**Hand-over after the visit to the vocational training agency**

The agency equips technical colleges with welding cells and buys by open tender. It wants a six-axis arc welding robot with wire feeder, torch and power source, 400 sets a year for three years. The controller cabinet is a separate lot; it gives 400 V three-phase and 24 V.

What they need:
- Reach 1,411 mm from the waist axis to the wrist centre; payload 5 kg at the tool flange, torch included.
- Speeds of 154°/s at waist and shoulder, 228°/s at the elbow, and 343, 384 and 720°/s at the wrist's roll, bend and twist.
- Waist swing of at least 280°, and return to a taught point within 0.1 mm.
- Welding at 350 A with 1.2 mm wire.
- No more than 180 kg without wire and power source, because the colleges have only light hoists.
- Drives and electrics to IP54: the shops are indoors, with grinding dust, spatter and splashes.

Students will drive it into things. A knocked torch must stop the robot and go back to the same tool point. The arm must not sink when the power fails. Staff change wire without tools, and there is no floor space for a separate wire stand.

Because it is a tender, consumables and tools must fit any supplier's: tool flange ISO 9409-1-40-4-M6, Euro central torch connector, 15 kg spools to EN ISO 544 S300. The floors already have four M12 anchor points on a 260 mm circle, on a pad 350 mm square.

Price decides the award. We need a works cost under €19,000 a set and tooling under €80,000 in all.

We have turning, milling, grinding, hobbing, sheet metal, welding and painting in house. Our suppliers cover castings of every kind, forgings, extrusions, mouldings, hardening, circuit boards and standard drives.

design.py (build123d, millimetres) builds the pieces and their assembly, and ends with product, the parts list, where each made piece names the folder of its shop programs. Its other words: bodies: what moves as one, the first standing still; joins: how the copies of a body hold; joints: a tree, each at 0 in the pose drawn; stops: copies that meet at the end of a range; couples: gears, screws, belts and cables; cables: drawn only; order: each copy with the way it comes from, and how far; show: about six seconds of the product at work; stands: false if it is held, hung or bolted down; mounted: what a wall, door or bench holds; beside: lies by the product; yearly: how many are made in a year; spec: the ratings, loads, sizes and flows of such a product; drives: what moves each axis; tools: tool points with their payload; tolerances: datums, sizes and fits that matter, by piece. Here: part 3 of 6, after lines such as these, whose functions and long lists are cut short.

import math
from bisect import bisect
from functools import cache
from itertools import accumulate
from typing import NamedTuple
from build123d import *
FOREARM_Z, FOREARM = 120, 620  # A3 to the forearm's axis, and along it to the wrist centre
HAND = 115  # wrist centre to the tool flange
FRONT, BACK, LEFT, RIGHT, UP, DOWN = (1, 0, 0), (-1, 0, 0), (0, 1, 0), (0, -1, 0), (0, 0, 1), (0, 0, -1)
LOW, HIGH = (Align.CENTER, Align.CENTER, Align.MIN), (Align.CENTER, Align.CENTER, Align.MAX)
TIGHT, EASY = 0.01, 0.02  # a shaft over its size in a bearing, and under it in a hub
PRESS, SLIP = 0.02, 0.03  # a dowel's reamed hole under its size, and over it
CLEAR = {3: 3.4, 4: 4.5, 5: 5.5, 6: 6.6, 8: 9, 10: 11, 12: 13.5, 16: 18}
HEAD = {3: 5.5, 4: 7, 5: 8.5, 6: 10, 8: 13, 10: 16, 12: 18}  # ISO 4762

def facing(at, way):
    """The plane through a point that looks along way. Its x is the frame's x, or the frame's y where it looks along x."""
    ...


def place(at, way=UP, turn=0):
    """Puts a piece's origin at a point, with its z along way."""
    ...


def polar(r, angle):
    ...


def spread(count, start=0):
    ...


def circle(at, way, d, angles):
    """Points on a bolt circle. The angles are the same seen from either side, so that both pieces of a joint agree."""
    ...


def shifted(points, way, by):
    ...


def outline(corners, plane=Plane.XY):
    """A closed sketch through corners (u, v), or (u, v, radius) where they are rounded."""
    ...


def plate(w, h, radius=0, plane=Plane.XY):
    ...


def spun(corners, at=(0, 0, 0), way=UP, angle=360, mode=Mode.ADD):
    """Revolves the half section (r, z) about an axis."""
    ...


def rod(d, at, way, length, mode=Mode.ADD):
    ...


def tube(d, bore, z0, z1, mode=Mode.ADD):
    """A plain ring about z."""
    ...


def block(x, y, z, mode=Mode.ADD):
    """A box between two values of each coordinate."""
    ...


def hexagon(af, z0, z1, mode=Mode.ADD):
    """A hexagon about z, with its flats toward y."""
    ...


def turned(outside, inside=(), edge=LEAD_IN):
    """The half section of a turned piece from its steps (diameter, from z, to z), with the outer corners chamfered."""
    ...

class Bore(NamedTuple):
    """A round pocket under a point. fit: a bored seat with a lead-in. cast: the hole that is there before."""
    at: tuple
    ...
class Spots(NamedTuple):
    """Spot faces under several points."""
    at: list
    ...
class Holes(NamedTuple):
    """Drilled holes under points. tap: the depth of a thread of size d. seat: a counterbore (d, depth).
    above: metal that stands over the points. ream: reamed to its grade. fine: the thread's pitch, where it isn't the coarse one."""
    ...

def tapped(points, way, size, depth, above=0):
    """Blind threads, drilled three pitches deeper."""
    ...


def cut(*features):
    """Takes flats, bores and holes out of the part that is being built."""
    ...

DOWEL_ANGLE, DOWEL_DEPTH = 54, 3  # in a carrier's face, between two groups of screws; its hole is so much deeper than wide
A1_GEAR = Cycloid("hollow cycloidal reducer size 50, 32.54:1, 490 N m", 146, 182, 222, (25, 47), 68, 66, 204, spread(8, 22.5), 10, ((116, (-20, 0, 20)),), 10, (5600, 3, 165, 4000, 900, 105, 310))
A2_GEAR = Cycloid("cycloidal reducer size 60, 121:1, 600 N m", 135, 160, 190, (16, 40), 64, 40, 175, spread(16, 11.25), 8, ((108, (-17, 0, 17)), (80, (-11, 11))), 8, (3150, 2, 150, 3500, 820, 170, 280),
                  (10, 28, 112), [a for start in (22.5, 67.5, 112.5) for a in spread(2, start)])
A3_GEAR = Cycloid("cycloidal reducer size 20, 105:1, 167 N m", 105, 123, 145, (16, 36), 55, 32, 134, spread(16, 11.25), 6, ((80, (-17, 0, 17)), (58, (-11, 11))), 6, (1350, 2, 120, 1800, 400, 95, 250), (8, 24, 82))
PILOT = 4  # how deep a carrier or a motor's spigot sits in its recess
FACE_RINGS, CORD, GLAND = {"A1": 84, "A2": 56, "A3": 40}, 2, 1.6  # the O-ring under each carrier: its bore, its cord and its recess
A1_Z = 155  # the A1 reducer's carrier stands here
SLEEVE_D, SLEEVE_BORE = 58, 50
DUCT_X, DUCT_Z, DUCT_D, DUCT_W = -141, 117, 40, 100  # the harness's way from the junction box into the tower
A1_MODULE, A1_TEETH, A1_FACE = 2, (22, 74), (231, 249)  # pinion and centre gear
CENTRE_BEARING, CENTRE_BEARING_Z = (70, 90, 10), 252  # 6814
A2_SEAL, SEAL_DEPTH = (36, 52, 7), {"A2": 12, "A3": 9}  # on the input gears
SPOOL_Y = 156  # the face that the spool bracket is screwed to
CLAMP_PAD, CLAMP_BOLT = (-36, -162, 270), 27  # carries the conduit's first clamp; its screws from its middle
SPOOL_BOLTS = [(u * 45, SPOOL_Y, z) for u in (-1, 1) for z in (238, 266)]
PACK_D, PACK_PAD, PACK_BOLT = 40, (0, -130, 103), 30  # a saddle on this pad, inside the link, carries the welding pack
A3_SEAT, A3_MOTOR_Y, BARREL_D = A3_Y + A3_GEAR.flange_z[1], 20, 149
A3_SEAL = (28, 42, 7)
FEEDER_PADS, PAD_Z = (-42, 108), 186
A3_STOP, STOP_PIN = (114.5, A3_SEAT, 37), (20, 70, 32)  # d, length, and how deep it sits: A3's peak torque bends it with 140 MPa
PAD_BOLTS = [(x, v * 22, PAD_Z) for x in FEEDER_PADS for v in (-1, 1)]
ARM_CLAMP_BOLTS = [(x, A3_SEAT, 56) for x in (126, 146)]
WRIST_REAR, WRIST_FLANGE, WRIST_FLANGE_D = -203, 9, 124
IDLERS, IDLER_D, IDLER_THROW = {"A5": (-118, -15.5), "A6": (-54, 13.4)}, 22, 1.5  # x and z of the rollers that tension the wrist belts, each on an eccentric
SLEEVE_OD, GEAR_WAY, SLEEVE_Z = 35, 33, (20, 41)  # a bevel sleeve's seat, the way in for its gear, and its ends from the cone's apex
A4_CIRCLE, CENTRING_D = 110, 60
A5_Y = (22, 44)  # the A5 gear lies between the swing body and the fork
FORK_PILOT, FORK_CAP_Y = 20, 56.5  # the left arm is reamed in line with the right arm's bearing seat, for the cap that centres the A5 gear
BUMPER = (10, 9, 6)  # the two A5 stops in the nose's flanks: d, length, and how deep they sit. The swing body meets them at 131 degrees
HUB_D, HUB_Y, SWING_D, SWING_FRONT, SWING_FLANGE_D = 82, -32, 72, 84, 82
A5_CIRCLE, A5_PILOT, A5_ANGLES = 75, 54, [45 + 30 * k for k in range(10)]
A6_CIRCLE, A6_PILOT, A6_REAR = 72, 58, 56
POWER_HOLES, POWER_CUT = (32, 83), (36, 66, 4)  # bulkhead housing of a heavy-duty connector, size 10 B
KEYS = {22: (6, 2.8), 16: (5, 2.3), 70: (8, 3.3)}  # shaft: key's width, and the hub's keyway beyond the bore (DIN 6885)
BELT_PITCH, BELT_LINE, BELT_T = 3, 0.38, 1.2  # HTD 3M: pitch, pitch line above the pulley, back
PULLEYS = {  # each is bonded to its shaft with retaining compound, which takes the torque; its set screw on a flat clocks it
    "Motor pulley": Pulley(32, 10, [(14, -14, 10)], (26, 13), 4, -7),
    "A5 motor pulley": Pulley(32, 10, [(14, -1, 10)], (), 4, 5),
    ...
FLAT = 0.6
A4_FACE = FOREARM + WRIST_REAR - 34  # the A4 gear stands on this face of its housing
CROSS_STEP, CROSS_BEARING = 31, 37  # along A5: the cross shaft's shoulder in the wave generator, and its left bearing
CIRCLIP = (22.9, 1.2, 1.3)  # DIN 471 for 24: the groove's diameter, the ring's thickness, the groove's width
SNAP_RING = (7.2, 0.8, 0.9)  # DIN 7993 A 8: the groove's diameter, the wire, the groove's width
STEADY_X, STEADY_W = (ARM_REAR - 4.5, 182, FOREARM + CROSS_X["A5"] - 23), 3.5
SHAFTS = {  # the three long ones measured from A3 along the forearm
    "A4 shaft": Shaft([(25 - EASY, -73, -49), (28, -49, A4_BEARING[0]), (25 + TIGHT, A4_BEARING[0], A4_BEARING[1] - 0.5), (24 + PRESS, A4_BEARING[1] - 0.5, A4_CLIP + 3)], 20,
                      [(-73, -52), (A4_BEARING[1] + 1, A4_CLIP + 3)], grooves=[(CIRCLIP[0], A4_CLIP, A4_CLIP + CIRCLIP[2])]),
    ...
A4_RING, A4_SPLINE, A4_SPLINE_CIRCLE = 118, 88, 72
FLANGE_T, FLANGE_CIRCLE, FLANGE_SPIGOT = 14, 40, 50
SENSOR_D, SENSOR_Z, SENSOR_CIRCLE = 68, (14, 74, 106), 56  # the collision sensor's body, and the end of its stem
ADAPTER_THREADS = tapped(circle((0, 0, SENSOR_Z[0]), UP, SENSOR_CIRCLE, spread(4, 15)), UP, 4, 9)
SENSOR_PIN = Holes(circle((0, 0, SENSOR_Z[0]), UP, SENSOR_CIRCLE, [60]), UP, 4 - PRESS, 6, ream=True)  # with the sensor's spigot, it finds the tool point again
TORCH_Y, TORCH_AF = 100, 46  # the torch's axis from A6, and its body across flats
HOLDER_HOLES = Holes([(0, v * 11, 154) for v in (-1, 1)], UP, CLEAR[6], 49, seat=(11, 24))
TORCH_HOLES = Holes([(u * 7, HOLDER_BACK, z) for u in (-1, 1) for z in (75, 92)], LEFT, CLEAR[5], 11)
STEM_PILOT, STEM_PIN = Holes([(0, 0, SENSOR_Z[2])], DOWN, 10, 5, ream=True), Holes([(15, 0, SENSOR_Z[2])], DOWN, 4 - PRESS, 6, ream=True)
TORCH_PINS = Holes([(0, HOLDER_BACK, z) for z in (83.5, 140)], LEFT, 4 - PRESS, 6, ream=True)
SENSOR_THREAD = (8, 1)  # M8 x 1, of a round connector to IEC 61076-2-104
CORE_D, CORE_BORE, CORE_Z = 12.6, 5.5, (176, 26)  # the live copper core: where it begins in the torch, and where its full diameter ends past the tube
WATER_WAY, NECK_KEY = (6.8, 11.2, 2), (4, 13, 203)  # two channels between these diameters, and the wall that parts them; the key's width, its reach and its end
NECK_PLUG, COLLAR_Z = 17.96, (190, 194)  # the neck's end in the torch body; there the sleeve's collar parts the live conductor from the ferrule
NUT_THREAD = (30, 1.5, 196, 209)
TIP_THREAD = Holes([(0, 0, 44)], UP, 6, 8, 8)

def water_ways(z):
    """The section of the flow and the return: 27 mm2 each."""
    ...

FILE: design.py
# ---------------------------------------------------------------- sheet metal: feeder, brackets and spool arm
class Folded(NamedTuple):
    """A strip with parallel bends. line: one face of it, through the corners, in a plane; the metal lies to its left. span: its extent along the plane's normal."""
    line: list
    t: float
    plane: Plane
    span: tuple

    def turns(self):
        ways = [math.degrees(math.atan2(b[1] - a[1], b[0] - a[0])) for a, b in zip(self.line, self.line[1:])]
        return [(b - a + 180) % 360 - 180 for a, b in zip(ways, ways[1:])]

    def section(self):
        """The inner radius of each bend is one thickness."""
        turns, ways = [0, *self.turns(), 0], [(Vector(b) - Vector(a)).normalized() for a, b in zip(self.line, self.line[1:])]
        near, far = [], []
        for point, way, turn in zip(self.line, [ways[0], *ways], turns):
            across = Vector(point) + (Vector(-way.Y, way.X) - way * math.tan(math.radians(turn) / 2)) * self.t
            near.append((*point, self.t * (2 if turn > 0 else 1)) if turn else point)
            far.append((across.X, across.Y, self.t * (1 if turn > 0 else 2)) if turn else (across.X, across.Y))
        return outline(near + far[::-1], self.plane.offset(self.span[0]))


def fold(strip):
    extrude(strip.section(), strip.span[1] - strip.span[0])


FEEDER_X, FEEDER_Y, FEEDER_Z, FEEDER_CHAMFER, CASE_T, HOOD_T = (-180, 60), 95, (233, 456), (42, 32), 4, 3  # aluminium
RAIL, RAIL_X, RAIL_BOLT_X, SKIRT_BOLT_X = (20, 25), (-168, 58), (-80, 28), (-142, -103, 46)
RAIL_Z, RAIL_Y = FEEDER_Z[0] - RAIL[1], FEEDER_Y - RAIL[0] / 2
BRACKET_Y, BRACKET_NOTCH = 66, (76, 96, 8)  # its walls, and the notch that leaves the belts' ports open from the rear
FEEDER_BRACKET = Folded([(-FEEDER_Y, RAIL_Z - 3), (-BRACKET_Y, RAIL_Z - 3), (-BRACKET_Y, PAD_Z), (BRACKET_Y, PAD_Z), (BRACKET_Y, RAIL_Z - 3), (FEEDER_Y, RAIL_Z - 3)], 3, Plane.YZ, (-100, 128))
RAIL_BOLTS = [(x, v * RAIL_Y, RAIL_Z) for x in RAIL_BOLT_X for v in (-1, 1)]
BUSH, SKIRT_Z = (12, 2, 7, 10), RAIL_Z + 5  # shoulder bushes keep the four screws off the case: collar d and height, shank d and length. Hood and skirt end clear of the bracket
RAIL_HOLES = Holes([(x, 0, RAIL[1]) for x in RAIL_BOLT_X], UP, BUSH[2] + 0.2, RAIL[1] + 1)
RAIL_THREADS = Holes([(x, -RAIL[0] / 2, 14) for x in SKIRT_BOLT_X], RIGHT, 5, RAIL[0] + 3, RAIL[0] + 2)
DRIVE_X, VALVE_AT = -30, (-130, 50, FEEDER_Z[0] + CASE_T)
CASE_LINE = [(FEEDER_X[0], FEEDER_Z[1]), (FEEDER_X[0], FEEDER_Z[0]), (DRIVE_X, FEEDER_Z[0]), (FEEDER_X[1], FEEDER_Z[0]), (FEEDER_X[1], FEEDER_Z[1])]
CASE_REAR, CASE_FRONT = (Folded(line, CASE_T, Plane.XZ, (0.4 - FEEDER_Y, FEEDER_Y - 0.4)) for line in (CASE_LINE[:3], CASE_LINE[2:]))  # they meet under the wire drive
HINGE_Y, HINGE_X, HOOD_TOP = -28, (-117, 2), FEEDER_Z[1] + 0.5
EAVE, RIDGE = FEEDER_Z[1] - FEEDER_CHAMFER[1] + 0.7, FEEDER_Y - FEEDER_CHAMFER[0] + 0.3
HOOD = Folded([(HINGE_Y + 0.5, HOOD_TOP), (RIDGE, HOOD_TOP), (FEEDER_Y, EAVE), (FEEDER_Y, SKIRT_Z)], HOOD_T, Plane.YZ, FEEDER_X)
SKIRT_TOP = 252  # the door's latch catches behind this strip
DOOR = Folded([(-FEEDER_Y, SKIRT_TOP + 1), (-FEEDER_Y, EAVE), (-RIDGE, HOOD_TOP), (HINGE_Y - 0.5, HOOD_TOP)], HOOD_T, Plane.YZ, FEEDER_X)
HINGE, HINGE_HOLES = (50, 44), (16, 15)
HINGE_THREADS = [Holes([(x + u * HINGE_HOLES[0], HINGE_Y + v * HINGE_HOLES[1], HOOD_TOP + HOOD_T) for x in HINGE_X for u in (-1, 1)], UP, 3, HOOD_T + 2, HOOD_T + 1) for v in (-1, 1)]
SKIRT_HOLES = [Holes([(x, v * (FEEDER_Y + HOOD_T), RAIL_Z + 14) for x in SKIRT_BOLT_X], (0, v, 0), CLEAR[5], HOOD_T + 1) for v in (-1, 1)]
LATCH_AT, LATCH_TRAVEL = (-60, -FEEDER_Y - HOOD_T, 277), 8
LATCH_BEZEL = (24, 38, 2)  # it stands through the door
SKIRT_THREADS = Holes([(x, -FEEDER_Y - HOOD_T, 240) for x in (-81, -2)], RIGHT, 3, HOOD_T + 2, HOOD_T + 1)  # for the clips of the user's own leads; their screws close them
LATCH_HOLES = Holes([(LATCH_AT[0] + u * 18, *LATCH_AT[1:]) for u in (-1, 1)], RIGHT, CLEAR[3], HOOD_T + 1)
WIRE_Y, WIRE_Z = -58, 312  # the wire's line through the feeder
WATER = [(FEEDER_X[1], 28, z) for z in (274, 306)]
PACK_INLET, PACK_HOLE = (FEEDER_X[0], -10, 286), 38
CASE_TAP = (4, CASE_T + 3, CASE_T + 2)  # M4 through the case's sheet
SOCKET_THREADS = [Holes([(x, WIRE_Y, WIRE_Z + w * 29) for w in (-1, 1)], way, *CASE_TAP) for x, way in zip(FEEDER_X, (BACK, FRONT))]
DRIVE_BOLTS = [(DRIVE_X + u * 45, -8, VALVE_AT[2]) for u in (-1, 1)]
DRIVE_THREADS = [Holes([at], UP, *CASE_TAP) for at in DRIVE_BOLTS]
VALVE_THREADS = Holes([(VALVE_AT[0], VALVE_AT[1] + v * 20, VALVE_AT[2]) for v in (-1, 1)], UP, *CASE_TAP)
HOSE_Y, BRACKET_T = -88, 6
HOSE_BRACKET = Folded([(-372, HOSE_Y), (FEEDER_X[0], HOSE_Y), (FEEDER_X[0], HOSE_Y + 48)], BRACKET_T, Plane.XY, (180, 272))
HOSE_SIDE = [(-170, 242), (-170, 270), (-292, 270, 4), (-342, 216, 4), (-228, 186, 4), (-208, 242, 6)]
HOSE_THREADS = Holes([(FEEDER_X[0], HOSE_Y + y, z) for y in (26, 40) for z in (249, 263)], BACK, *CASE_TAP)
HOSE_CLAMP = (-282, HOSE_Y + BRACKET_T, 230)
HOSE_CLAMP_THREADS = Holes([(HOSE_CLAMP[0] + u * CLAMP_BOLT, *HOSE_CLAMP[1:]) for u in (-1, 1)], LEFT, 6, BRACKET_T + 3, BRACKET_T + 2)
ARM_CLAMP = (170, -96, 56)
CLAMP_BRACKET = Folded([(114, A3_SEAT - BRACKET_T), (ARM_CLAMP[0] - BRACKET_T, A3_SEAT - BRACKET_T), (ARM_CLAMP[0] - BRACKET_T, ARM_CLAMP[1] - 14)], BRACKET_T, Plane.XY, (20, 92))
ARM_CLAMP_THREADS = Holes([(*ARM_CLAMP[:2], ARM_CLAMP[2] + w * CLAMP_BOLT) for w in (-1, 1)], FRONT, 6, BRACKET_T + 3, BRACKET_T + 2)
SPOOL_T, SPOOL_KNEE, SPOOL_BEND, KNEE_Z = 6, -120, 23, (270, 482)  # the arm's tail is bent in, so that it passes the power source
SPOOL, SPOOL_TAIL = (-58, SPOOL_Y + SPOOL_T, 428), Pos(SPOOL_KNEE, SPOOL_Y) * Rot(0, 0, SPOOL_BEND)
SPOOL_STRIP = Folded([tuple((SPOOL_TAIL * Pos(-210, 0)).position)[:2], (SPOOL_KNEE, SPOOL_Y), (70, SPOOL_Y)], SPOOL_T, Plane.XY, (220, 580))
SPOOL_ARM = [(SPOOL_KNEE - 10, KNEE_Z[0]), (-100, KNEE_Z[0], 12), (-62, 226, 4), (62, 226, 4), (62, 290, 20), (-20, KNEE_Z[1], 30), (SPOOL_KNEE - 10, KNEE_Z[1])]
TAIL_SIDE = [(10, KNEE_Z[1]), (-45, KNEE_Z[1], 30), (-133, 572, 5), (-198, 484, 12), (-176, 460, 10), (-147, 474, 6), (-171, 427, 4), (-69, 306, 40), (-25, KNEE_Z[0], 20), (10, KNEE_Z[0])]
AXLE_CIRCLE = 22
SPOOL_THREADS = Holes(circle(SPOOL, LEFT, AXLE_CIRCLE, spread(3, 90)), LEFT, 6, SPOOL_T + 3, SPOOL_T + 2)
GUIDE_AT, GUIDE_SLOPE = (-145, SPOOL_T, 530), 120
GUIDE, ROLLER = SPOOL_TAIL * place(GUIDE_AT, LEFT, -GUIDE_SLOPE), SPOOL_TAIL * place((-175, SPOOL_T, 482), LEFT)
GUIDE_BOLTS = [(0, v * 15, 0) for v in (-1, 1)]


def make_feeder_bracket():
    with BuildPart() as bracket:
        fold(FEEDER_BRACKET)
        cut(Holes(PAD_BOLTS, DOWN, CLEAR[6], 5), Holes(RAIL_BOLTS, UP, CLEAR[5], 5))
        extrude(plate(*BRACKET_NOTCH, Plane((FEEDER_BRACKET.span[0], 0, PAD_Z))), FEEDER_BRACKET.t, mode=Mode.SUBTRACT)
    return bracket.part


def make_feeder_rail():
    with BuildPart() as rail:
        block(RAIL_X, (-RAIL[0] / 2, RAIL[0] / 2), (0, RAIL[1]))
        cut(RAIL_HOLES, RAIL_THREADS)
    return rail.part


REAR_THREADS, FRONT_THREADS = [SOCKET_THREADS[0], DRIVE_THREADS[0], VALVE_THREADS, HOSE_THREADS], [SOCKET_THREADS[1], DRIVE_THREADS[1]]


def case_half(strip, *holes):
    half = [(FEEDER_Y, FEEDER_Z[0] - 1), (FEEDER_Y, FEEDER_Z[1] - FEEDER_CHAMFER[1]), (FEEDER_Y - FEEDER_CHAMFER[0], FEEDER_Z[1])]
    with BuildPart() as case:
        fold(strip)
        extrude(outline(half + [(-y, z) for y, z in half[::-1]], Plane.YZ), 200, both=True, mode=Mode.INTERSECT)
        cut(Holes(shifted(RAIL_BOLTS, UP, RAIL[1]), DOWN, RAIL_HOLES.d, CASE_T + 1), *holes)
    return case.part


def make_feeder_rear():
    return case_half(CASE_REAR, Holes([(FEEDER_X[0], WIRE_Y, WIRE_Z)], BACK, 30, CASE_T + 1), Holes([PACK_INLET], BACK, PACK_HOLE, CASE_T + 1), *REAR_THREADS)


def make_feeder_front():
    return case_half(CASE_FRONT, Holes([(FEEDER_X[1], WIRE_Y, WIRE_Z)], FRONT, 30, CASE_T + 1), Holes(WATER, FRONT, 8.4, CASE_T + 1), *FRONT_THREADS)


def make_feeder_hood():
    with BuildPart() as hood:
        fold(HOOD)
        cut(HINGE_THREADS[1], SKIRT_HOLES[1])
    return hood.part


def make_feeder_door():
    with BuildPart() as door:
        fold(DOOR)
        cut(HINGE_THREADS[0], LATCH_HOLES)
        extrude(place(LATCH_AT, RIGHT) * plate(LATCH_BEZEL[0] + 0.6, LATCH_BEZEL[1] + 0.6, 2), -HOOD_T, mode=Mode.SUBTRACT)
    return door.part


def make_feeder_skirt():
    with BuildPart() as skirt:
        block(FEEDER_X, (-FEEDER_Y - HOOD_T, -FEEDER_Y), (SKIRT_Z, SKIRT_TOP))
        cut(SKIRT_HOLES[0], SKIRT_THREADS)
    return skirt.part


def make_hose_bracket():
    with BuildPart() as bracket:
        fold(HOSE_BRACKET)
        extrude(outline(HOSE_SIDE, Plane.XZ), 100, mode=Mode.INTERSECT)
        cut(Holes(HOSE_THREADS.at, FRONT, CLEAR[4], BRACKET_T + 1), HOSE_CLAMP_THREADS)
    return bracket.part


def make_clamp_bracket():
    with BuildPart() as bracket:
        fold(CLAMP_BRACKET)
        cut(Holes(ARM_CLAMP_BOLTS, LEFT, CLEAR[6], BRACKET_T + 1), ARM_CLAMP_THREADS)
        extrude(place(A3_STOP, RIGHT) * Pos(-8, -18) * plate(40, 60, 10), BRACKET_T, mode=Mode.SUBTRACT)
    return bracket.part


def make_spool_arm():
    with BuildPart() as sides:
        extrude(outline(SPOOL_ARM, Plane.XZ.offset(-SPOOL_Y)), 20, both=True)
        extrude(SPOOL_TAIL * outline(TAIL_SIDE, Plane.XZ), 20, both=True)
    with BuildPart() as arm:
        fold(SPOOL_STRIP)
        add(sides.part, mode=Mode.INTERSECT)
        cut(Holes(SPOOL_BOLTS, RIGHT, CLEAR[8], 8), SPOOL_THREADS)
        for at, size in (*((GUIDE * Pos(p), 6) for p in GUIDE_BOLTS), (ROLLER, 10)):
            with Locations(at):
                Cylinder(CLEAR[size] / 2, 4 * SPOOL_T, mode=Mode.SUBTRACT)
    return arm.part

# ---------------------------------------------------------------- standard parts
SOCKET = {3: 2.5, 4: 3, 5: 4, 6: 5, 8: 6, 10: 8}
BUTTON = {3: (5.7, 1.65), 4: (7.6, 2.2), 5: (9.5, 2.75), 6: (10.5, 3.3)}  # ISO 7380
HEX_HEAD = {10: (16, 6.4), 16: (24, 10)}  # ISO 4017
NUTS = {5: (8, 4.7), 8: (13, 6.8)}
NUT_COLLAR = (7.5, 6.4, 6.2)  # round the M5 nut's nylon insert
BALL_BEARINGS = {"MR128": (8, 12, STEADY_W), "696": (6, 15, 5), "6801": (12, 21, 5), "6803": (17, 26, 5), "6805": (25, 37, 7), "6814": CENTRE_BEARING}
SLEEVE_LIP = 0.5


def screw_size(name):
    return [int(v) for v in name.split(" M")[1].split("x")]


@cache
def make_screw(name):
    """A cap, button, hexagon or set screw by its standard's name."""
    (d, length), kind = screw_size(name), name.split()[0]
    tip = min(0.12 * d, 0.6)
    with BuildPart() as screw:
        spun([(0, -length), (d / 2 - tip, -length), (d / 2, tip - length), (d / 2, 0), (0, 0)])
        if kind == "ISO4762":
            spun([(0, 0), (HEAD[d] / 2, 0), (HEAD[d] / 2, 0.9 * d), (HEAD[d] / 2 - 0.1 * d, d), (0, d)])
            hexagon(SOCKET[d], 0.45 * d, d, Mode.SUBTRACT)
        elif kind == "ISO7380":
            head, high = BUTTON[d]
            spun([(0, 0), (head / 2, 0), (head / 2, 0.3 * high), (0.42 * head, 0.7 * high), (0.29 * head, high), (0, high)])
            hexagon(0.6 * d, 0.3 * high, high, Mode.SUBTRACT)
        elif kind == "ISO4017":
            hexagon(HEX_HEAD[d][0], 0, HEX_HEAD[d][1])
        else:
            hexagon(d / 2, -min(0.5 * d, 0.5 * length), 0, Mode.SUBTRACT)
    return screw.part


@cache
def make_ring(d, bore, length):
    """A washer, bush, dowel or standoff."""
    with BuildPart() as ring:
        spun(turned([(d, 0, length)], [(bore, 0, length)] if bore else (), 0.2 * (length > 1)))
    return ring.part


def make_race(size, outer):
    bore, d, width = BALL_BEARINGS[size]
    split = bore + 0.32 * (d - bore)
    return make_ring(d, split + 0.1, width) if outer else make_ring(split, bore, width)


def make_lip_seal(bore, d, width):
    """Free: its rubber skin is 0.2 over the seat, and its lip 0.6 under the shaft."""
    lip, r = bore / 2 - 0.3, d / 2 + 0.1
    with BuildPart() as seal:
        spun([(lip, width - 2), (lip + 1.8, 0), (r, 0), (r, width), (r - 2, width), (r - 2, 2), (lip + 2.8, 2), (lip + 2.3, width), (lip, width)])
    return seal.part


def make_bearing_sleeve():
    """A lip on each side snaps over the outer ring, so that the sleeve stays on it while the tube is slid over. Free, it is 0.2 over the tube's bore."""
    _, d, width = BALL_BEARINGS["MR128"]
    with BuildPart() as sleeve:
        spun(turned([(SHAFTS["A5 shaft"].bore + 0.2, -SLEEVE_LIP, width + SLEEVE_LIP)], [(d - 0.8, -SLEEVE_LIP, width + SLEEVE_LIP)], 0.3))
        rod(d, (0, 0, 0), UP, width, Mode.SUBTRACT)
    return sleeve.part


def make_snap_ring():
    """It lies in the middle of its groove."""
    d, wire, width = SNAP_RING
    with BuildPart() as ring:
        with Locations((0, 0, width / 2)):
            Torus((d + wire) / 2, wire / 2)
        block((0, d), (-0.5, 0.5), (-1, 2), Mode.SUBTRACT)
    return ring.part


def make_circlip():
    """Its gap and its two eyes lie toward +x, over the shaft's flat."""
    d, t, _ = CIRCLIP
    with BuildPart() as clip:
        with BuildSketch():
            with Locations((-0.7, 0)):
                Circle(d / 2 + 2.5)
            with Locations(*[polar(d / 2 + 2.2, a) for a in (-13, 13)]):
                Circle(2.2)
                Circle(1, mode=Mode.SUBTRACT)
            Circle(d / 2, mode=Mode.SUBTRACT)
            with Locations((d / 2, 0)):
                Rectangle(d, 2.5, mode=Mode.SUBTRACT)
        extrude(amount=t)
    return clip.part


def make_end_cap(d, length):
    """A cup that is open toward -z. Free, its rubber skin is 0.3 over the seat."""
    with BuildPart() as cap:
        spun(turned([(d + 0.3, 0, length)], edge=0.3))
        rod(d - 2, (0, 0, 0), UP, length - 1.5, Mode.SUBTRACT)
    return cap.part


def make_face_ring(axis):
    with BuildPart() as ring:
        Torus((FACE_RINGS[axis] + CORD) / 2, CORD / 2)
    return ring.part


def make_grommet(w, h, radius, length):
    """It lines an opening of w by h."""
    with BuildPart() as grommet:
        for over, mode in ((0.4, Mode.ADD), (-5, Mode.SUBTRACT)):
            if w == h:
                rod(w + over, (0, 0, 0), UP, length, mode)
            else:
                extrude(plate(w + over, h + over, radius + over / 2), length, mode=mode)
    return grommet.part


def make_shoulder_bush():
    """Its collar stands on z = 0."""
    with BuildPart() as bush:
        spun(turned([(BUSH[2], -BUSH[3], 0), (BUSH[0], 0, BUSH[1])], [(5.2, -BUSH[3], BUSH[1])], 0.2))
    return bush.part


IDLER_Z = (2.4, 8.6, 10)  # the roller's two faces, and the top of its eccentric


def make_idler_eccentric():
    """The screw's hole lies toward +x. A spanner on the hexagon turns it until the belt rings at its pitch."""
    with BuildPart() as eccentric:
        spun(turned([(12, 0, IDLER_Z[0] - 0.1), (10, IDLER_Z[0] - 0.1, IDLER_Z[1] + 0.1)], edge=0.2))
        hexagon(11, IDLER_Z[1] + 0.1, IDLER_Z[2])
        rod(4.2, (IDLER_THROW, 0, 0), UP, IDLER_Z[2], Mode.SUBTRACT)
    return eccentric.part


def make_idler_roller():
    with BuildPart() as roller:
        spun(turned([(IDLER_D, *IDLER_Z[:2])], [(10, *IDLER_Z[:2])], 0.2))
    return roller.part

def make_bumper():
    d, length, sunk = BUMPER
    with BuildPart() as bumper:
        spun([(0, -sunk), (d / 2 + 0.15, -sunk, 0.8), (d / 2 + 0.15, length - sunk, 1.5), (0, length - sunk)])
    return bumper.part


def make_nut(size):
    across, high = NUTS[size]
    with BuildPart() as nut:
        hexagon(across, 0, high)
        if size == 5:
            spun([(0, high), (NUT_COLLAR[0] / 2, high), (NUT_COLLAR[1] / 2, NUT_COLLAR[2]), (0, NUT_COLLAR[2])])
        rod(size, (0, 0, 0), UP, 2 * high, Mode.SUBTRACT)
    return nut.part


def belt_path(first, second, centres, idler, over):
    """A line so far over a belt's toothed side. The first pulley is at the origin and the second toward +x; a roller at idler presses on its back."""
    wheels = [(Vector(0, 0), PULLEYS[first].outer() / 2 + over), (Vector(centres, 0), PULLEYS[second].outer() / 2 + over)]
    if idler:
        wheels.insert(2 if idler[1] > 0 else 1, (Vector(idler), over - BELT_T - IDLER_D / 2))
    normals = [(b - a).normalized().rotate(Axis.Z, -math.degrees(math.acos((r - s) / (b - a).length))) for (a, r), (b, s) in zip(wheels, wheels[1:] + wheels[:1])]
    with BuildLine() as path:
        for (at, r), (on, s), before, after in zip(wheels, wheels[1:] + wheels[:1], normals[-1:] + normals, normals):
            TangentArc(at + before * r, at + after * r, tangent=before.rotate(Axis.Z, 90))
            Line(at + after * r, on + after * s)
    return path.wire()


def make_belt(first, second, centres, idler, width):
    """A timing belt's back; its teeth are left off"""
    side = lambda over: Pos(0, 0, 0.5) * Face(belt_path(first, second, centres, idler, over))
    with BuildPart() as belt:
        extrude(side(BELT_T), width, UP)
        extrude(side(0), width, UP, mode=Mode.SUBTRACT)
    return belt.part


# ---------------------------------------------------------------- servo motors (insides
PLUG_THREAD, PLUG_LENGTH = (23, 1, 12), 55  # M23 x 1 circular connector


def servo_inside(servo):
    """The stator's and the journal's diameter, the bearings' diameter and width, and z of the front and the rear wall."""
    journal = servo.shaft + 3
    return min(servo.square - 8, servo.bolt_circle - HEAD[servo.bolt] - 7), journal, 2 * journal + 2, journal // 2, -servo.flange - 6, -round(0.77 * servo.length)


@cache
def make_motor_housing(servo):
    stator, journal, seat, width, front, rear = servo_inside(servo)
    side, length, notch = servo.square, servo.length, max(HEAD[servo.bolt] / 2 + 1, 5.5)
    with BuildPart() as housing:
        for less, z0, z1 in ((0, 0, front - 6), (2, front - 6, -0.52 * length), (0, -0.52 * length, -0.8 * length), (4, -0.8 * length, -length)):
            extrude(plate(side - less, side - less, 0.07 * side, Plane.XY.offset(z0)), z1 - z0)
        chamfer(housing.edges().group_by(Axis.Z)[0], 2.5)
        for x, y, _ in servo.bolts((0, 0, 0), UP):
            extrude(plate(40, 40, notch, Plane((x + math.copysign(20 - notch, x), y + math.copysign(20 - notch, y), -servo.flange))), -length, mode=Mode.SUBTRACT)
        spun(turned([(servo.pilot - 0.03, -1, PILOT - 1)]))
        cut(Holes(servo.bolts((0, 0, 0), UP), UP, servo.hole, servo.flange))
        for plug in servo.plugs():
            with Locations(plug * Pos(0, 0, -15)):
                Box(26, 26, 26)
                Cylinder(PLUG_THREAD[0] / 2, 15 + PLUG_THREAD[2], align=LOW)
            x, y, z = (plug * Pos(0, 0, -15)).position
            block((x - 14, x + 14), (y + 12, 3 - side / 2), (z - 14, z + 14))
        steps = [(seat, 3 - length, rear), (stator, rear, front), (seat, front, front + width), (journal + 1, front + width, PILOT)]
        spun(turned(steps, edge=0), mode=Mode.SUBTRACT)
    return housing.part


@cache
def make_motor_stator(servo):
    stator, *_, front, _ = servo_inside(servo)
    end = -round(0.52 * servo.length)
    with BuildPart() as winding:
        spun(turned([(stator - 5, end - 8, end), (stator, end, front - 11), (stator - 5, front - 11, front - 3)], [(0.6 * stator + 1, end - 8, front - 3)], 1.5))
    return winding.part


def brake_face(servo):
    return -round(0.64 * servo.length)


def shaft_thread(servo):
    return tapped([(0, 0, servo.shaft_length)], UP, 6, 14)


@cache
def make_motor_rotor(servo):
    stator, journal, _, _, front, _ = servo_inside(servo)
    end, disc, r = -round(0.52 * servo.length), brake_face(servo) + 0.3, servo.shaft / 2
    with BuildPart() as rotor:
        spun(turned([(journal - 0.04, 6 - servo.length, disc), (0.75 * stator, disc, disc + 3), (journal, disc + 3, end), (0.6 * stator, end, front - 11),
                     (journal - 0.04, front - 11, PILOT), (servo.shaft - EASY * (servo.shaft not in KEYS), PILOT, servo.shaft_length)]))
        if servo.shaft in KEYS:
            width, depth = KEYS[servo.shaft]
            block((0, r + depth - 0.3), (-width / 2, width / 2), (18, servo.shaft_length - 2))
            cut(shaft_thread(servo))
        else:
            block((r - FLAT, r), (-r, r), (12, servo.shaft_length), Mode.SUBTRACT)
    return rotor.part


@cache
def make_motor_brake(servo):
    stator, journal, *_, rear = servo_inside(servo)
    with BuildPart() as brake:
        spun(turned([(stator - 4, rear, brake_face(servo))], [(journal + 4, rear, brake_face(servo))], 1))
    return brake.part


@cache
def make_motor_resolver(servo):
    _, journal, seat, *_ = servo_inside(servo)
    with BuildPart() as resolver:
        tube(seat, journal + 1, 7 - servo.length, 22 - servo.length)
    return resolver.part


def make_motor_bearing(servo):
    _, journal, seat, width, *_ = servo_inside(servo)
    return make_ring(seat, journal, width)


def motor_bearings(servo):
    *_, width, front, rear = servo_inside(servo)
    return [Pos(0, 0, front), Pos(0, 0, rear - width)]


def make_motor_plug():
    with BuildPart() as plug:
        spun(turned([(27, 0, 18), (23, 18, 22), (26, 22, 44), (21, 44, PLUG_LENGTH)], [(PLUG_THREAD[0], 0, PLUG_THREAD[2]), (10, PLUG_THREAD[2], PLUG_LENGTH)], 0.8))
    return plug.part


# ---------------------------------------------------------------- cycloidal reducers (insides
PINS, PIN_D, THROW = 40, 4, 1.2
INPUT_D = {A1_GEAR.name: CENTRE_BEARING[0], A2_GEAR.name: A2_SEAL[0], A3_GEAR.name: A3_SEAL[0]}
INPUT_END = {A2_GEAR.name: 35, A3_GEAR.name: 49}  # where the head of the screw that holds an input gear bears
INPUT_BEARING = (65, 85, 10)  # 6813, in the A1 carrier's rear face: the input gear and the centre gear run between it and the column's bearing


def cycloid_inside(gear):
    """z of the discs' room and of the carrier's rear face, the pins' radius, and the cranks' radius and diameter."""
    return 2 * gear.output_bolt + 3, gear.length - 18, gear.length - 5, gear.carrier / 2 + 3, round((gear.carrier + gear.bore) / 4), round((gear.carrier - gear.bore) / 6)


def input_bearing_z():
    return cycloid_inside(A1_GEAR)[2] - INPUT_BEARING[2]


def cranks(gear):
    return [Pos(*polar(cycloid_inside(gear)[4], a)) for a in spread(3, 30)]


def carrier_posts(gear, room=0):
    """The three posts between the cranks."""
    near, far = gear.bore / 2 + 9, gear.carrier / 2 - 7
    with BuildSketch() as posts:
        with PolarLocations(0, 3, 90):
            add(outline([(*polar(r, a), 2) for r, a in ((near, -16), (far, -22), (far, 22), (near, 16))]))
        if room:
            offset(amount=room)
    return posts.sketch


def o_ring_seat(gear):
    return gear.flange_z[1] + 6


def make_reducer_case(gear):
    z0, z1, rear, pins, _, _ = cycloid_inside(gear)
    f0, f1 = gear.flange_z
    with BuildPart() as case:
        spun(turned([(gear.pilot, PILOT + 1, f0), (gear.flange, f0, f1), (gear.pilot - 0.04, f1, rear)],
                    [(gear.carrier + 0.6, PILOT + 1, z0 - 8), (gear.carrier + 12, z0 - 8, z0), (2 * pins, z0, z1), (gear.carrier + 12, z1, z1 + 8), (gear.carrier + 1, z1 + 8, rear)], 0.8))
        with Locations((0, 0, z0)), PolarLocations(pins, PINS):
            Cylinder(PIN_D / 2, z1 - z0, align=LOW)
        tube(gear.pilot, gear.pilot - 3.2, o_ring_seat(gear) - 1.35, o_ring_seat(gear) + 1.35, Mode.SUBTRACT)
        cut(Holes(gear.flange_bolts((0, 0, f0), UP), DOWN, CLEAR[gear.bolt], f1 - f0))
        if gear.pin_holes:
            cut(Holes(circle((0, 0, f0), UP, gear.bolt_circle, gear.pin_holes), DOWN, 6, 12))
    return case.part


def make_o_ring(gear):
    with BuildPart() as ring, Locations((0, 0, o_ring_seat(gear))):
        Torus(gear.pilot / 2 - 0.6, 1)
    return ring.part


def carrier_threads(gear):
    return Holes(gear.output_bolts((0, 0, 0), UP), DOWN, gear.output_bolt, 2 * gear.output_bolt, 2 * gear.output_bolt)


def make_reducer_carrier(gear):
    z0, z1, rear, _, _, crank = cycloid_inside(gear)
    with BuildPart() as carrier:
        for a, b in ((0, z0), (z1, rear)):
            spun(turned([(gear.carrier - 0.04, a, b)], [(gear.bore, a, b)]))
        extrude(Pos(0, 0, z0) * carrier_posts(gear), z1 - z0)
        for at in cranks(gear):
            rod(crank, (at * Pos(0, 0, z0 - 8)).position, UP, gear.length, Mode.SUBTRACT)
        cut(carrier_threads(gear))
        if gear is A1_GEAR:
            _, seat, width = INPUT_BEARING
            cut(Bore((0, 0, rear), UP, seat, width), Bore((0, 0, rear), UP, seat - 6, width + 1))
        if gear.dowel:
            cut(Holes([gear.dowel_at((0, 0, 0), UP)], DOWN, gear.dowel[0] + SLIP, gear.dowel[0] + DOWEL_DEPTH))
    return carrier.part


def disc_places(gear):
    """The two discs run half a turn apart."""
    z0, z1, *_ = cycloid_inside(gear)
    return [Pos(THROW, 0, z0 + 0.5), Pos(-THROW, 0, (z0 + z1) / 2 + 0.25)]


def make_reducer_disc(gear):
    z0, z1, _, pins, _, crank = cycloid_inside(gear)
    tip, lobes = pins - PIN_D / 2 - THROW - 0.1, PINS - 1
    with BuildPart() as disc:
        with BuildSketch():
            Circle(tip)
            with PolarLocations(tip + 1, lobes):
                Circle(1 + 2 * THROW, mode=Mode.SUBTRACT)
            Circle(gear.bore / 2 + THROW, mode=Mode.SUBTRACT)
            add(carrier_posts(gear, THROW + 0.6), mode=Mode.SUBTRACT)
            with Locations(*cranks(gear)):
                Circle(crank / 2 + 2, mode=Mode.SUBTRACT)
        extrude(amount=(z1 - z0) / 2 - 0.75)
    return disc.part


def make_reducer_crank(gear):
    """A crankshaft with its two throws, and its spur gear drawn to the pitch circle."""
    z0, z1, rear, _, radius, d = cycloid_inside(gear)
    with BuildPart() as crank:
        spun(turned([(d, z0 - 8, rear + 0.5), (2 * radius - INPUT_D[gear.name] - 0.4, rear + 0.5, gear.length)]))
        for at in disc_places(gear):
            rod(d + 4, at.position, UP, (z1 - z0) / 2 - 0.75)
    return crank.part


def make_main_bearing(gear):
    return make_ring(gear.carrier + 12, gear.carrier, 8)


def main_bearings(gear):
    z0, z1, *_ = cycloid_inside(gear)
    return [Pos(0, 0, z0 - 8), Pos(0, 0, z1)]


def make_input_gear(gear, servo, motor):
    """The keyed sleeve on the motor's shaft, drawn to its pitch circle. motor: z of the motor's flange."""
    top, end = motor - PILOT - 0.5, motor - servo.shaft_length
    width, depth = KEYS[servo.shaft]
    with BuildPart() as sleeve:
        spun(turned([(INPUT_D[gear.name], INPUT_END[gear.name], top)], [(CLEAR[6], INPUT_END[gear.name], end), (servo.shaft + EASY, end, top)], 1))
        block((0, servo.shaft / 2 + depth), (-width / 2, width / 2), (end, top), Mode.SUBTRACT)
    return sleeve.part


def make_input_bearing():
    bore, d, width = INPUT_BEARING
    return make_ring(d, bore, width)


def make_input_hub():
    """The A1 reducer's hollow input gear, which carries the centre gear on a key. Its spigot stands in the carrier's bearing, and its shoulder has 0.5 of end play over it."""
    d, low, seat, top = CENTRE_BEARING[0], A1_GEAR.length - 4.5, A1_FACE[0] - A1_Z, CENTRE_BEARING_Z + CENTRE_BEARING[2] - A1_Z
    end = input_bearing_z() + 1
    with BuildPart() as hub:
        spun(turned([(INPUT_BEARING[0] - 0.04, end, low), (d, low, seat - 5), (d + 6, seat - 5, seat), (d, seat, top)], [(SLEEVE_D + 2, end, seat), (SLEEVE_D + 4, seat, top)]))
        block((d / 2 - 2, d / 2 + KEYS[d][1] - 0.3), (-KEYS[d][0] / 2, KEYS[d][0] / 2), (seat, seat + 18))
    return hub.part


# ---------------------------------------------------------------- strain wave gears, along z from the wrist centre (insides
class Wave(NamedTuple):
    name: str
    spline: tuple  # the circular spline with its housing: outside steps, inside steps, holes
    output: tuple  # what the flexspline is screwed to
    cup: tuple  # the flexspline: d, z of its rim and of its bottom's outside, and the bottom's hole
    generator: tuple  # outside steps, and inside steps
    rollers: tuple  # the crossed roller bearing: d, bore, from z, to z
    kilos: float


A4_Z = A4_FACE - FOREARM
A6_FLANGE, A6_OUTPUT, A5_RING = SWING_FRONT + 8, HAND - FLANGE_T, A5_Y[0] + 14
A6_SCREW = 64  # an end screw holds each wave generator against its thrust of 65 to 85 N; A4's has a circlip
WAVES = {
    "A4": Wave("strain wave gear unit size 25, 50:1, 39 N m, with sealed crossed roller bearing",
               ([(A4_SPLINE - 0.04, A4_Z, A4_Z + 24)], [(62, A4_Z, A4_Z + 15), (65, A4_Z + 15, A4_Z + 24)], Holes(circle((0, 0, A4_Z), UP, A4_SPLINE_CIRCLE, spread(12, 15)), DOWN, 4, 13, 13)),
               ([(A4_RING, A4_Z + 4, WRIST_REAR)], [(A4_SPLINE + 0.6, A4_Z + 4, A4_Z + 10), (102, A4_Z + 10, A4_Z + 20), (A4_SPLINE + 2, A4_Z + 20, A4_Z + 27), (24, A4_Z + 27, WRIST_REAR - 3),
                                                    (CENTRING_D, WRIST_REAR - 3, WRIST_REAR)], Holes(circle((0, 0, WRIST_REAR), UP, A4_CIRCLE, spread(12, 15)), UP, 4, 13, 13)),
               (61.6, A4_Z + 2, A4_Z + 27, 24), ([(28, A4_Z - 7, A4_Z + 3), (60, A4_Z + 3, A4_Z + 15)], [(24, A4_Z - 7, A4_Z + 15)]), (102, A4_SPLINE, A4_Z + 10, A4_Z + 20), 1.4),
    "A5": Wave("flat strain wave gear unit size 20, 80:1, 24 N m, 51 N m peak, with sealed crossed roller bearing",
               ([(A5_PILOT - 0.04, A5_Y[0] - 1.8, A5_Y[0]), (HUB_D, A5_Y[0], A5_RING)], [(30, A5_Y[0] - 1.8, A5_Y[0] + 0.3), (51.4, A5_Y[0] + 0.3, 29), (69, 29, A5_RING)],
                Holes(circle((0, 0, A5_RING), UP, A5_CIRCLE, A5_ANGLES), UP, CLEAR[3], A5_RING - A5_Y[0])),
               ([(60.96, 29.5, A5_Y[1])], [(52.4, 29.5, 35.5), (13, 35.5, CROSS_BEARING), (FORK_PILOT, CROSS_BEARING, A5_Y[1])],
                Holes(circle((0, 0, A5_Y[1]), UP, 42, [q + a for q in spread(4, 45) for a in (-13, 13)]), UP, 4, 7.7, 7.7)),
               (51, A5_Y[0] + 0.8, 35.5, 13), ([(49.4, A5_Y[0] + 1, 29), (12, 29, CROSS_BEARING - 1), (8.6, CROSS_BEARING - 1, CROSS_BEARING)], [(8, A5_Y[0] + 1, CROSS_STEP), (6.1, CROSS_STEP, CROSS_BEARING)]),
               (69, 61, 29, A5_RING), 0.6),
    "A6": Wave("strain wave gear unit size 17, 50:1, 16 N m, with sealed crossed roller bearing",
               ([(A6_PILOT - 0.04, A6_REAR + 1, SWING_FRONT), (SWING_FLANGE_D, SWING_FRONT, A6_FLANGE), (64, A6_FLANGE, A6_OUTPUT + 5)],
                [(43, A6_REAR + 1, 68), (46, 68, 84), (52, 84, 87), (58, 87, 95), (50.6, 95, A6_OUTPUT - 0.5), (57, A6_OUTPUT - 0.5, A6_OUTPUT + 5)],
                Holes(circle((0, 0, A6_FLANGE), UP, A6_CIRCLE, spread(12, 15)), UP, CLEAR[4], 8)),
               ([(49.96, 85, A6_OUTPUT), (19.97, A6_OUTPUT, A6_OUTPUT + 3)], [(10, 85, A6_OUTPUT - 1.5), (16, A6_OUTPUT - 1.5, A6_OUTPUT + 3)],
                Holes(circle((0, 0, A6_OUTPUT), UP, FLANGE_CIRCLE, spread(8, 22.5)), UP, 3, 8, 8)),
               (42.6, 58, 85, 10), ([(14.6, SLEEVE_Z[1], 43), (18, 43, 59), (41, 59, 67)], [(12, SLEEVE_Z[1], 61.5), (CLEAR[4], 61.5, A6_SCREW), (9, A6_SCREW, 67)]),
               (58, 50, 87, 95), 0.7),
}


def make_wave_ring(outside, inside, holes):
    with BuildPart() as ring:
        spun(turned(outside, inside))
        cut(holes)
    return ring.part


def make_flexspline(d, rim, bottom, hole):
    with BuildPart() as cup:
        spun([(d / 2 - 0.6, rim), (d / 2, rim), (d / 2, bottom, 1.2), (hole / 2, bottom), (hole / 2, bottom - 0.8), (d / 2 - 0.6, bottom - 0.8, 0.6)])
    return cup.part


def make_wave_generator(outside, inside):
    """Its hub has a flat toward +x."""
    bore, z0, z1 = inside[0]
    with BuildPart() as generator:
        spun(turned(outside, inside))
        block((bore / 2 - FLAT, bore / 2 + 0.5), (-0.3 * bore, 0.3 * bore), (z0 + 2.5, z1))
    return generator.part


def make_rollers(d, bore, z0, z1):
    with BuildPart() as rollers:
        tube(d, bore, z0, z1)
    return rollers.part


# ---------------------------------------------------------------- fittings
CONDUIT_D, CLAMP_RISE, CLAMP_SEAT = 38, 23, 29
BUFFER = (20, 18, 8)  # d, length, and its M6 stud's length
HARNESS = {name: (d, polar(12, 60 * k)) for k, (name, d) in enumerate({"A1 resolver": 7, "arm power": 13, "A2 power": 9, "A2 resolver": 7, "arm resolvers": 12, "A1 power": 9}.items())}


def make_conduit_clamp():
    """It stands on z = 0, and the conduit runs along y."""
    with BuildPart() as clamp:
        extrude(plate(2 * CLAMP_BOLT + 18, 22, 8), CLAMP_SEAT)
        rod(2 * CLAMP_RISE, (0, -11, CLAMP_RISE), LEFT, 22)
        rod(CONDUIT_D + 0.4, (0, -11, CLAMP_RISE), LEFT, 22, Mode.SUBTRACT)
        cut(Holes([(u * CLAMP_BOLT, 0, CLAMP_SEAT) for u in (-1, 1)], UP, CLEAR[6], CLAMP_SEAT), Spots([(u * CLAMP_BOLT, 0, CLAMP_SEAT + 14) for u in (-1, 1)], UP, 11, 14))
    return clamp.part


SADDLE_THREADS = Holes([(u * PACK_BOLT, 0, 0) for u in (-1, 1)], DOWN, 6, 13, 13)


def make_pack_clamp():
    """A saddle that stands on z = 0 and squeezes the pack, which runs along y, onto its pad.."""
    r = PACK_D / 2
    with BuildPart() as saddle:
        extrude(plate(2 * PACK_BOLT + 14, 20, 6), r)
        rod(PACK_D + 8, (0, -10, r), LEFT, 20)
        block((-PACK_D, PACK_D), (-10, 10), (-r, 0), Mode.SUBTRACT)
        block((-r, r), (-10, 10), (0, r), Mode.SUBTRACT)
        rod(PACK_D, (0, -10, r), LEFT, 20, Mode.SUBTRACT)
        cut(SADDLE_THREADS)
    return saddle.part


def make_harness_clamp():
    """A split rubber insert that grips and seals the harness in the junction box's neck.."""
    with BuildPart() as clamp:
        spun(turned([(DUCT_D + 0.4, 0, 16)], edge=1))
        for d, at in HARNESS.values():
            rod(d, (*at, 0), UP, 16, Mode.SUBTRACT)
    return clamp.part


def make_buffer():
    d, length, stud = BUFFER
    with BuildPart() as buffer:
        spun([(0, -stud), (3, -stud), (3, 0), (d / 2, 0), (d / 2, length, 4), (0, length)])
    return buffer.part


def make_eye_bolt():
    """DIN 580 M12."""
    with BuildPart() as eye:
        spun([(0, -18), (6, -18), (6, 0), (15, 0), (15, 3), (10, 11), (0, 11)])
        with Locations(place((0, 0, 32), LEFT)):
            Torus(21, 6)
    return eye.part


def make_earth_lug():
    with BuildPart() as lug:
        extrude(outline([(-14, -3), (-5, -6, 2), (6, -6, 5), (6, 6, 5), (-5, 6, 2), (-14, 3)]), 1.5)
        rod(6, (-8, 0, 3), BACK, 7)
        rod(6.4, (0, 0, 0), UP, 2, Mode.SUBTRACT)
    return lug.part


POWER_H, HOOD_H, HOOD_GLAND = 29, 72, (50, 64)  # size 10 B: the housing, the hood, and where its side entry stands and ends
DATA_AXIS, DATA_END = 17.5, 30  # the data connector over the box, and where its thread begins


def make_power_socket():
    """A 10 B bulkhead housing with its locking lever."""
    with BuildPart() as socket:
        extrude(plate(43, 93, 4), 4)
        extrude(plate(43, 73, 4), POWER_H)
        extrude(plate(35, 65, 3, Plane.XY.offset(POWER_H - 8)), 8, mode=Mode.SUBTRACT)
        extrude(plate(53, 34, 3, Plane.XY.offset(10)), 8)
        cut(Holes([(u * POWER_HOLES[0] / 2, v * POWER_HOLES[1] / 2, 4) for u in (-1, 1) for v in (-1, 1)], UP, CLEAR[4], 4))
    return socket.part


def make_power_plug():
    """The hood of the controller's cable, with its gland toward the floor"""
    with BuildPart() as hood:
        extrude(plate(34.8, 64.8, 3, Plane.XY.offset(POWER_H - 7)), 7)
        extrude(plate(43, 73, 4, Plane.XY.offset(POWER_H)), HOOD_H)
        chamfer(hood.edges().group_by(Axis.Z)[-1], 3)
        spun(turned([(36, 30, HOOD_GLAND[1] - 14), (32, HOOD_GLAND[1] - 14, HOOD_GLAND[1])], edge=1.5), (0, 0, POWER_H + HOOD_GLAND[0]), LEFT)
    return hood.part


def make_data_socket():
    """A low housing whose M23 connector looks to the left, so that its plug stays under the spool."""
    with BuildPart() as socket:
        extrude(plate(44, 82, 4), 3)
        extrude(plate(43, 2 * DATA_END, 4), DATA_AXIS + 12.5)
        fillet(socket.edges().group_by(Axis.Z)[-1], 2)
        rod(PLUG_THREAD[0], (0, DATA_END, DATA_AXIS), LEFT, PLUG_THREAD[2] + 1)
        cut(Holes([(u * 16, v * 35, 3) for u in (-1, 1) for v in (-1, 1)], UP, CLEAR[4], 3))
    return socket.part


# ---------------------------------------------------------------- collision sensor and torch body
SENSOR_HOLES = Holes(shifted(ADAPTER_THREADS.at, UP, SENSOR_Z[1] - SENSOR_Z[0]), UP, CLEAR[4], SENSOR_Z[1] - SENSOR_Z[0], seat=(8, SENSOR_Z[1] - SENSOR_Z[0] - 9))
STEM_THREADS = Holes([(x, y, SENSOR_Z[2]) for x, y, _ in HOLDER_HOLES.at], UP, 6, 14, 14)
TORCH_Z = (8, 28, 165, 183)  # collar, body, clamp ring
TORCH_THREADS = Holes([(x, y - TORCH_Y, z) for x, y, z in TORCH_HOLES.at], RIGHT, 5, 12, 12)
SENSOR_SOCKET = (0, SENSOR_D / 2 + 10, SENSOR_Z[0] + 2)


def screw_head(d, at, way):
    """A cap screw of a bought unit, in its counterbore."""
    with Locations(facing(at, way)):
        Cylinder(d / 2 + 0.7, 2, align=HIGH, mode=Mode.SUBTRACT)
        Cylinder(d / 2, 4.5)
    extrude(facing(at, way) * outline([polar(0.28 * d, a) for a in spread(6)]), 3, mode=Mode.SUBTRACT)


def make_collision_sensor():
    z0, z1, z2 = SENSOR_Z
    with BuildPart() as sensor:
        spun(turned([(20 - EASY, z0 - 3, z0), (SENSOR_D, z0, z1), (26, z1, z1 + 10), (42, z1 + 10, z2), (STEM_PILOT.d - EASY, z2, z2 + 4)], edge=1.5))
        for u in (-1, 1):
            block((u * (SENSOR_D / 2 - 2.5), u * SENSOR_D), (-20, 20), (z0, z0 + 40), Mode.SUBTRACT)
        cut(SENSOR_HOLES, STEM_THREADS)
        for pin in (SENSOR_PIN, STEM_PIN):  # a spigot centres each end, so its dowel stands in a radial slot
            with BuildSketch(Plane(pin.at[0], (*pin.at[0][:2], 0), pin.way)):
                SlotOverall(5, 4 + EASY)
            extrude(amount=6, mode=Mode.SUBTRACT)
        screw_head(7, (2.5 - SENSOR_D / 2, 0, z0 + 11), BACK)
        screw_head(10, (*polar(20.5, 150), z2 - 11), (*polar(1, 150), 0))
    return sensor.part


def make_sensor_plug():
    """An M8 bulkhead connector with the sensor's plug on it; z = 0 is the holder's face."""
    with BuildPart() as plug:
        spun(turned([(SENSOR_THREAD[0], -8, 0), (12, 0, 10), (10, 10, 14), (12, 14, 30), (9, 30, 42)], edge=0.8))
    return plug.part


def make_sensor_boot():
    z = SENSOR_Z[1]
    with BuildPart() as boot:
        spun([(13, z), (23, z), (23, z + 3, 1), (17, z + 5, 1), (20, z + 8, 1), (20, z + 10), (13, z + 10)])
    return boot.part


def make_sensor_switch():
    with BuildPart() as switch:
        extrude(plate(26, 26, 3, Plane((0, SENSOR_D / 2 + 6, SENSOR_SOCKET[2]))), 38)
        rod(SENSOR_D, (0, 0, 0), UP, SENSOR_Z[1], Mode.SUBTRACT)
    return switch.part


CONDUCTOR_D, NOSE_D = 16, 24  # the body's plastic reaches through ring and socket, and keeps both dead


def key_slot():
    block((0, NECK_KEY[1] + 0.3), (-NECK_KEY[0] / 2, NECK_KEY[0] / 2), (NECK_KEY[2], NUT_THREAD[3]), Mode.SUBTRACT)


def make_torch_body():
    top, neck, end, _ = TORCH_Z
    with BuildPart() as body:
        hexagon(TORCH_AF, neck, end)
        spun(turned([(42, top, neck)], edge=1.5))
        rod(NOSE_D, (0, 0, end), UP, NUT_THREAD[3] - 1 - end)
        tube(60, TORCH_AF - 1, neck + 42, neck + 43, Mode.SUBTRACT)
        spun(turned([(CONDUCTOR_D, top, COLLAR_Z[0]), (18, COLLAR_Z[0], NUT_THREAD[3])], edge=0), mode=Mode.SUBTRACT)
        key_slot()
        cut(TORCH_THREADS, Holes(shifted(TORCH_PINS.at, RIGHT, TORCH_Y), RIGHT, 4 + EASY, 6))
        screw_head(7, (*polar(TORCH_AF / 2, 210), neck + 38), (*polar(1, 210), 0))
    return body.part


def make_torch_conductor():
    """Current, gas and water come down it; the neck's core is plugged into its end."""
    with BuildPart() as conductor:
        spun(turned([(CONDUCTOR_D, TORCH_Z[0], COLLAR_Z[0])], [(CORE_BORE, TORCH_Z[0], CORE_Z[0]), (CORE_D, CORE_Z[0], COLLAR_Z[0])], 0))
        extrude(water_ways(TORCH_Z[0]), CORE_Z[0] - TORCH_Z[0], UP, mode=Mode.SUBTRACT)
    return conductor.part


def make_torch_ring():
    z0, z1 = TORCH_Z[2:]
    with BuildPart() as ring:
        hexagon(TORCH_AF + 4, z0, z1)
        rod(NOSE_D, (0, 0, z0), UP, z1 - z0, Mode.SUBTRACT)
        screw_head(8, (*polar(TORCH_AF / 2 + 2, 150), (z0 + z1) / 2), (*polar(1, 150), 0))
    return ring.part


def make_torch_socket():
    z, start, end = TORCH_Z[3], NUT_THREAD[2] - 2, NUT_THREAD[3] - 1
    with BuildPart() as socket:
        spun(turned([(36, z, start), (NUT_THREAD[0], start, end)], [(NOSE_D, z, end)]))
        key_slot()
    return socket.part


def make_nozzle_insulator():
    with BuildPart() as insulator:
        spun(turned([(17.6, CORE_Z[1], CORE_Z[1] + 2), (16.6, CORE_Z[1] + 2, CORE_Z[1] + 5)], [(11, CORE_Z[1], CORE_Z[1] + 5)], 0.3))
    return insulator.part


def make_contact_tip():
    seat = TIP_THREAD.at[0][2]
    with BuildPart() as tip:
        spun([(0.7, seat - 6), (3, seat - 6), (3, seat), (4, seat), (4, seat + 18), (2.2, seat + 25), (0.7, seat + 25)])
    return tip.part


# ---------------------------------------------------------------- wire feeder's fittings and the spool
EURO_THREAD = (40, 2, 12, 26)  # Euro central connector
TORCH_PLUG_END = 240
VALVE_PORT = (24, 34)  # from the middle, and how high
INLET_END, GUIDE_END, GUIDE_RISE = 240, 118, 30
SPOOL_R, SPOOL_SPAN = 157, (7, 60, 121)  # the enclosure from the arm's face: back, seam, front
SPOOL_Z, SPOOL_PIN, SPOOL_THREAD = (12, 115), 44.5, (50, 2, 113, 127)  # EN ISO 544 S300: 300 x 103, bore 50.5, and a 10 mm hole for the drive pin; the nut's thread
AXLE_D, AXLE_FLANGE, AXLE_FLOOR, AXLE_END = 38, 3, 6, 121  # the holder's fixed axle
SPOOL_OUTLET = Rot(0, 0, 165) * Pos(SPOOL_R, 0, 30) * Rot(0, 0, 60)  # the wire leaves along its x


def socket_flange():
    extrude(outline([(0, -42, 8), (25, 0, 30), (0, 42, 8), (-25, 0, 30)]), 6)
    cut(Holes([(0, v * 29, 6) for v in (-1, 1)], UP, CLEAR[4], 6))


def make_euro_socket():
    with BuildPart() as socket:
        socket_flange()
        spun(turned([(29.6, -36, 0), (36, 0, EURO_THREAD[2]), (EURO_THREAD[0], *EURO_THREAD[2:])]))
        rod(5, (0, 0, -36), UP, 70, Mode.SUBTRACT)
    return socket.part


def make_torch_plug():
    d, _, start, end = EURO_THREAD
    with BuildPart() as plug:
        spun(turned([(50, start + 1, 48), (44, 48, 54), (47, 54, 100), (44, 100, TORCH_PLUG_END - 45)], [(d, start + 1, end), (5, end, TORCH_PLUG_END - 45)], 1.5))
        rod(7, (-24, 0, 70), FRONT, 4, Mode.SUBTRACT)
    return plug.part


def make_plug_collar():
    z = TORCH_PLUG_END
    with BuildPart() as collar:
        spun([(2.5, z - 45), (25, z - 45, 2), (25, z - 22, 8), (20, z), (2.5, z)])
    return collar.part


def make_wire_inlet():
    with BuildPart() as inlet:
        socket_flange()
        spun([(0, -30), (14.8, -30), (14.8, 0), (20, 0), (20, 50, 20), (14, 105), (21, 108, 1), (21, 128, 1), (13, 131), (7, INLET_END), (0, INLET_END)])
        rod(5, (0, 0, -30), UP, INLET_END + 30, Mode.SUBTRACT)
    return inlet.part


def make_water_coupling():
    with BuildPart() as coupling:
        spun(turned([(8, -12, 0), (17, 0, 12), (13, 12, 22), (16, 22, 40), (9, 40, 50)], [(4, -12, 50)], 0.6))
    return coupling.part


HINGE_RISE, HINGE_T = 7, 5  # the pin over the sheet, and the leaves
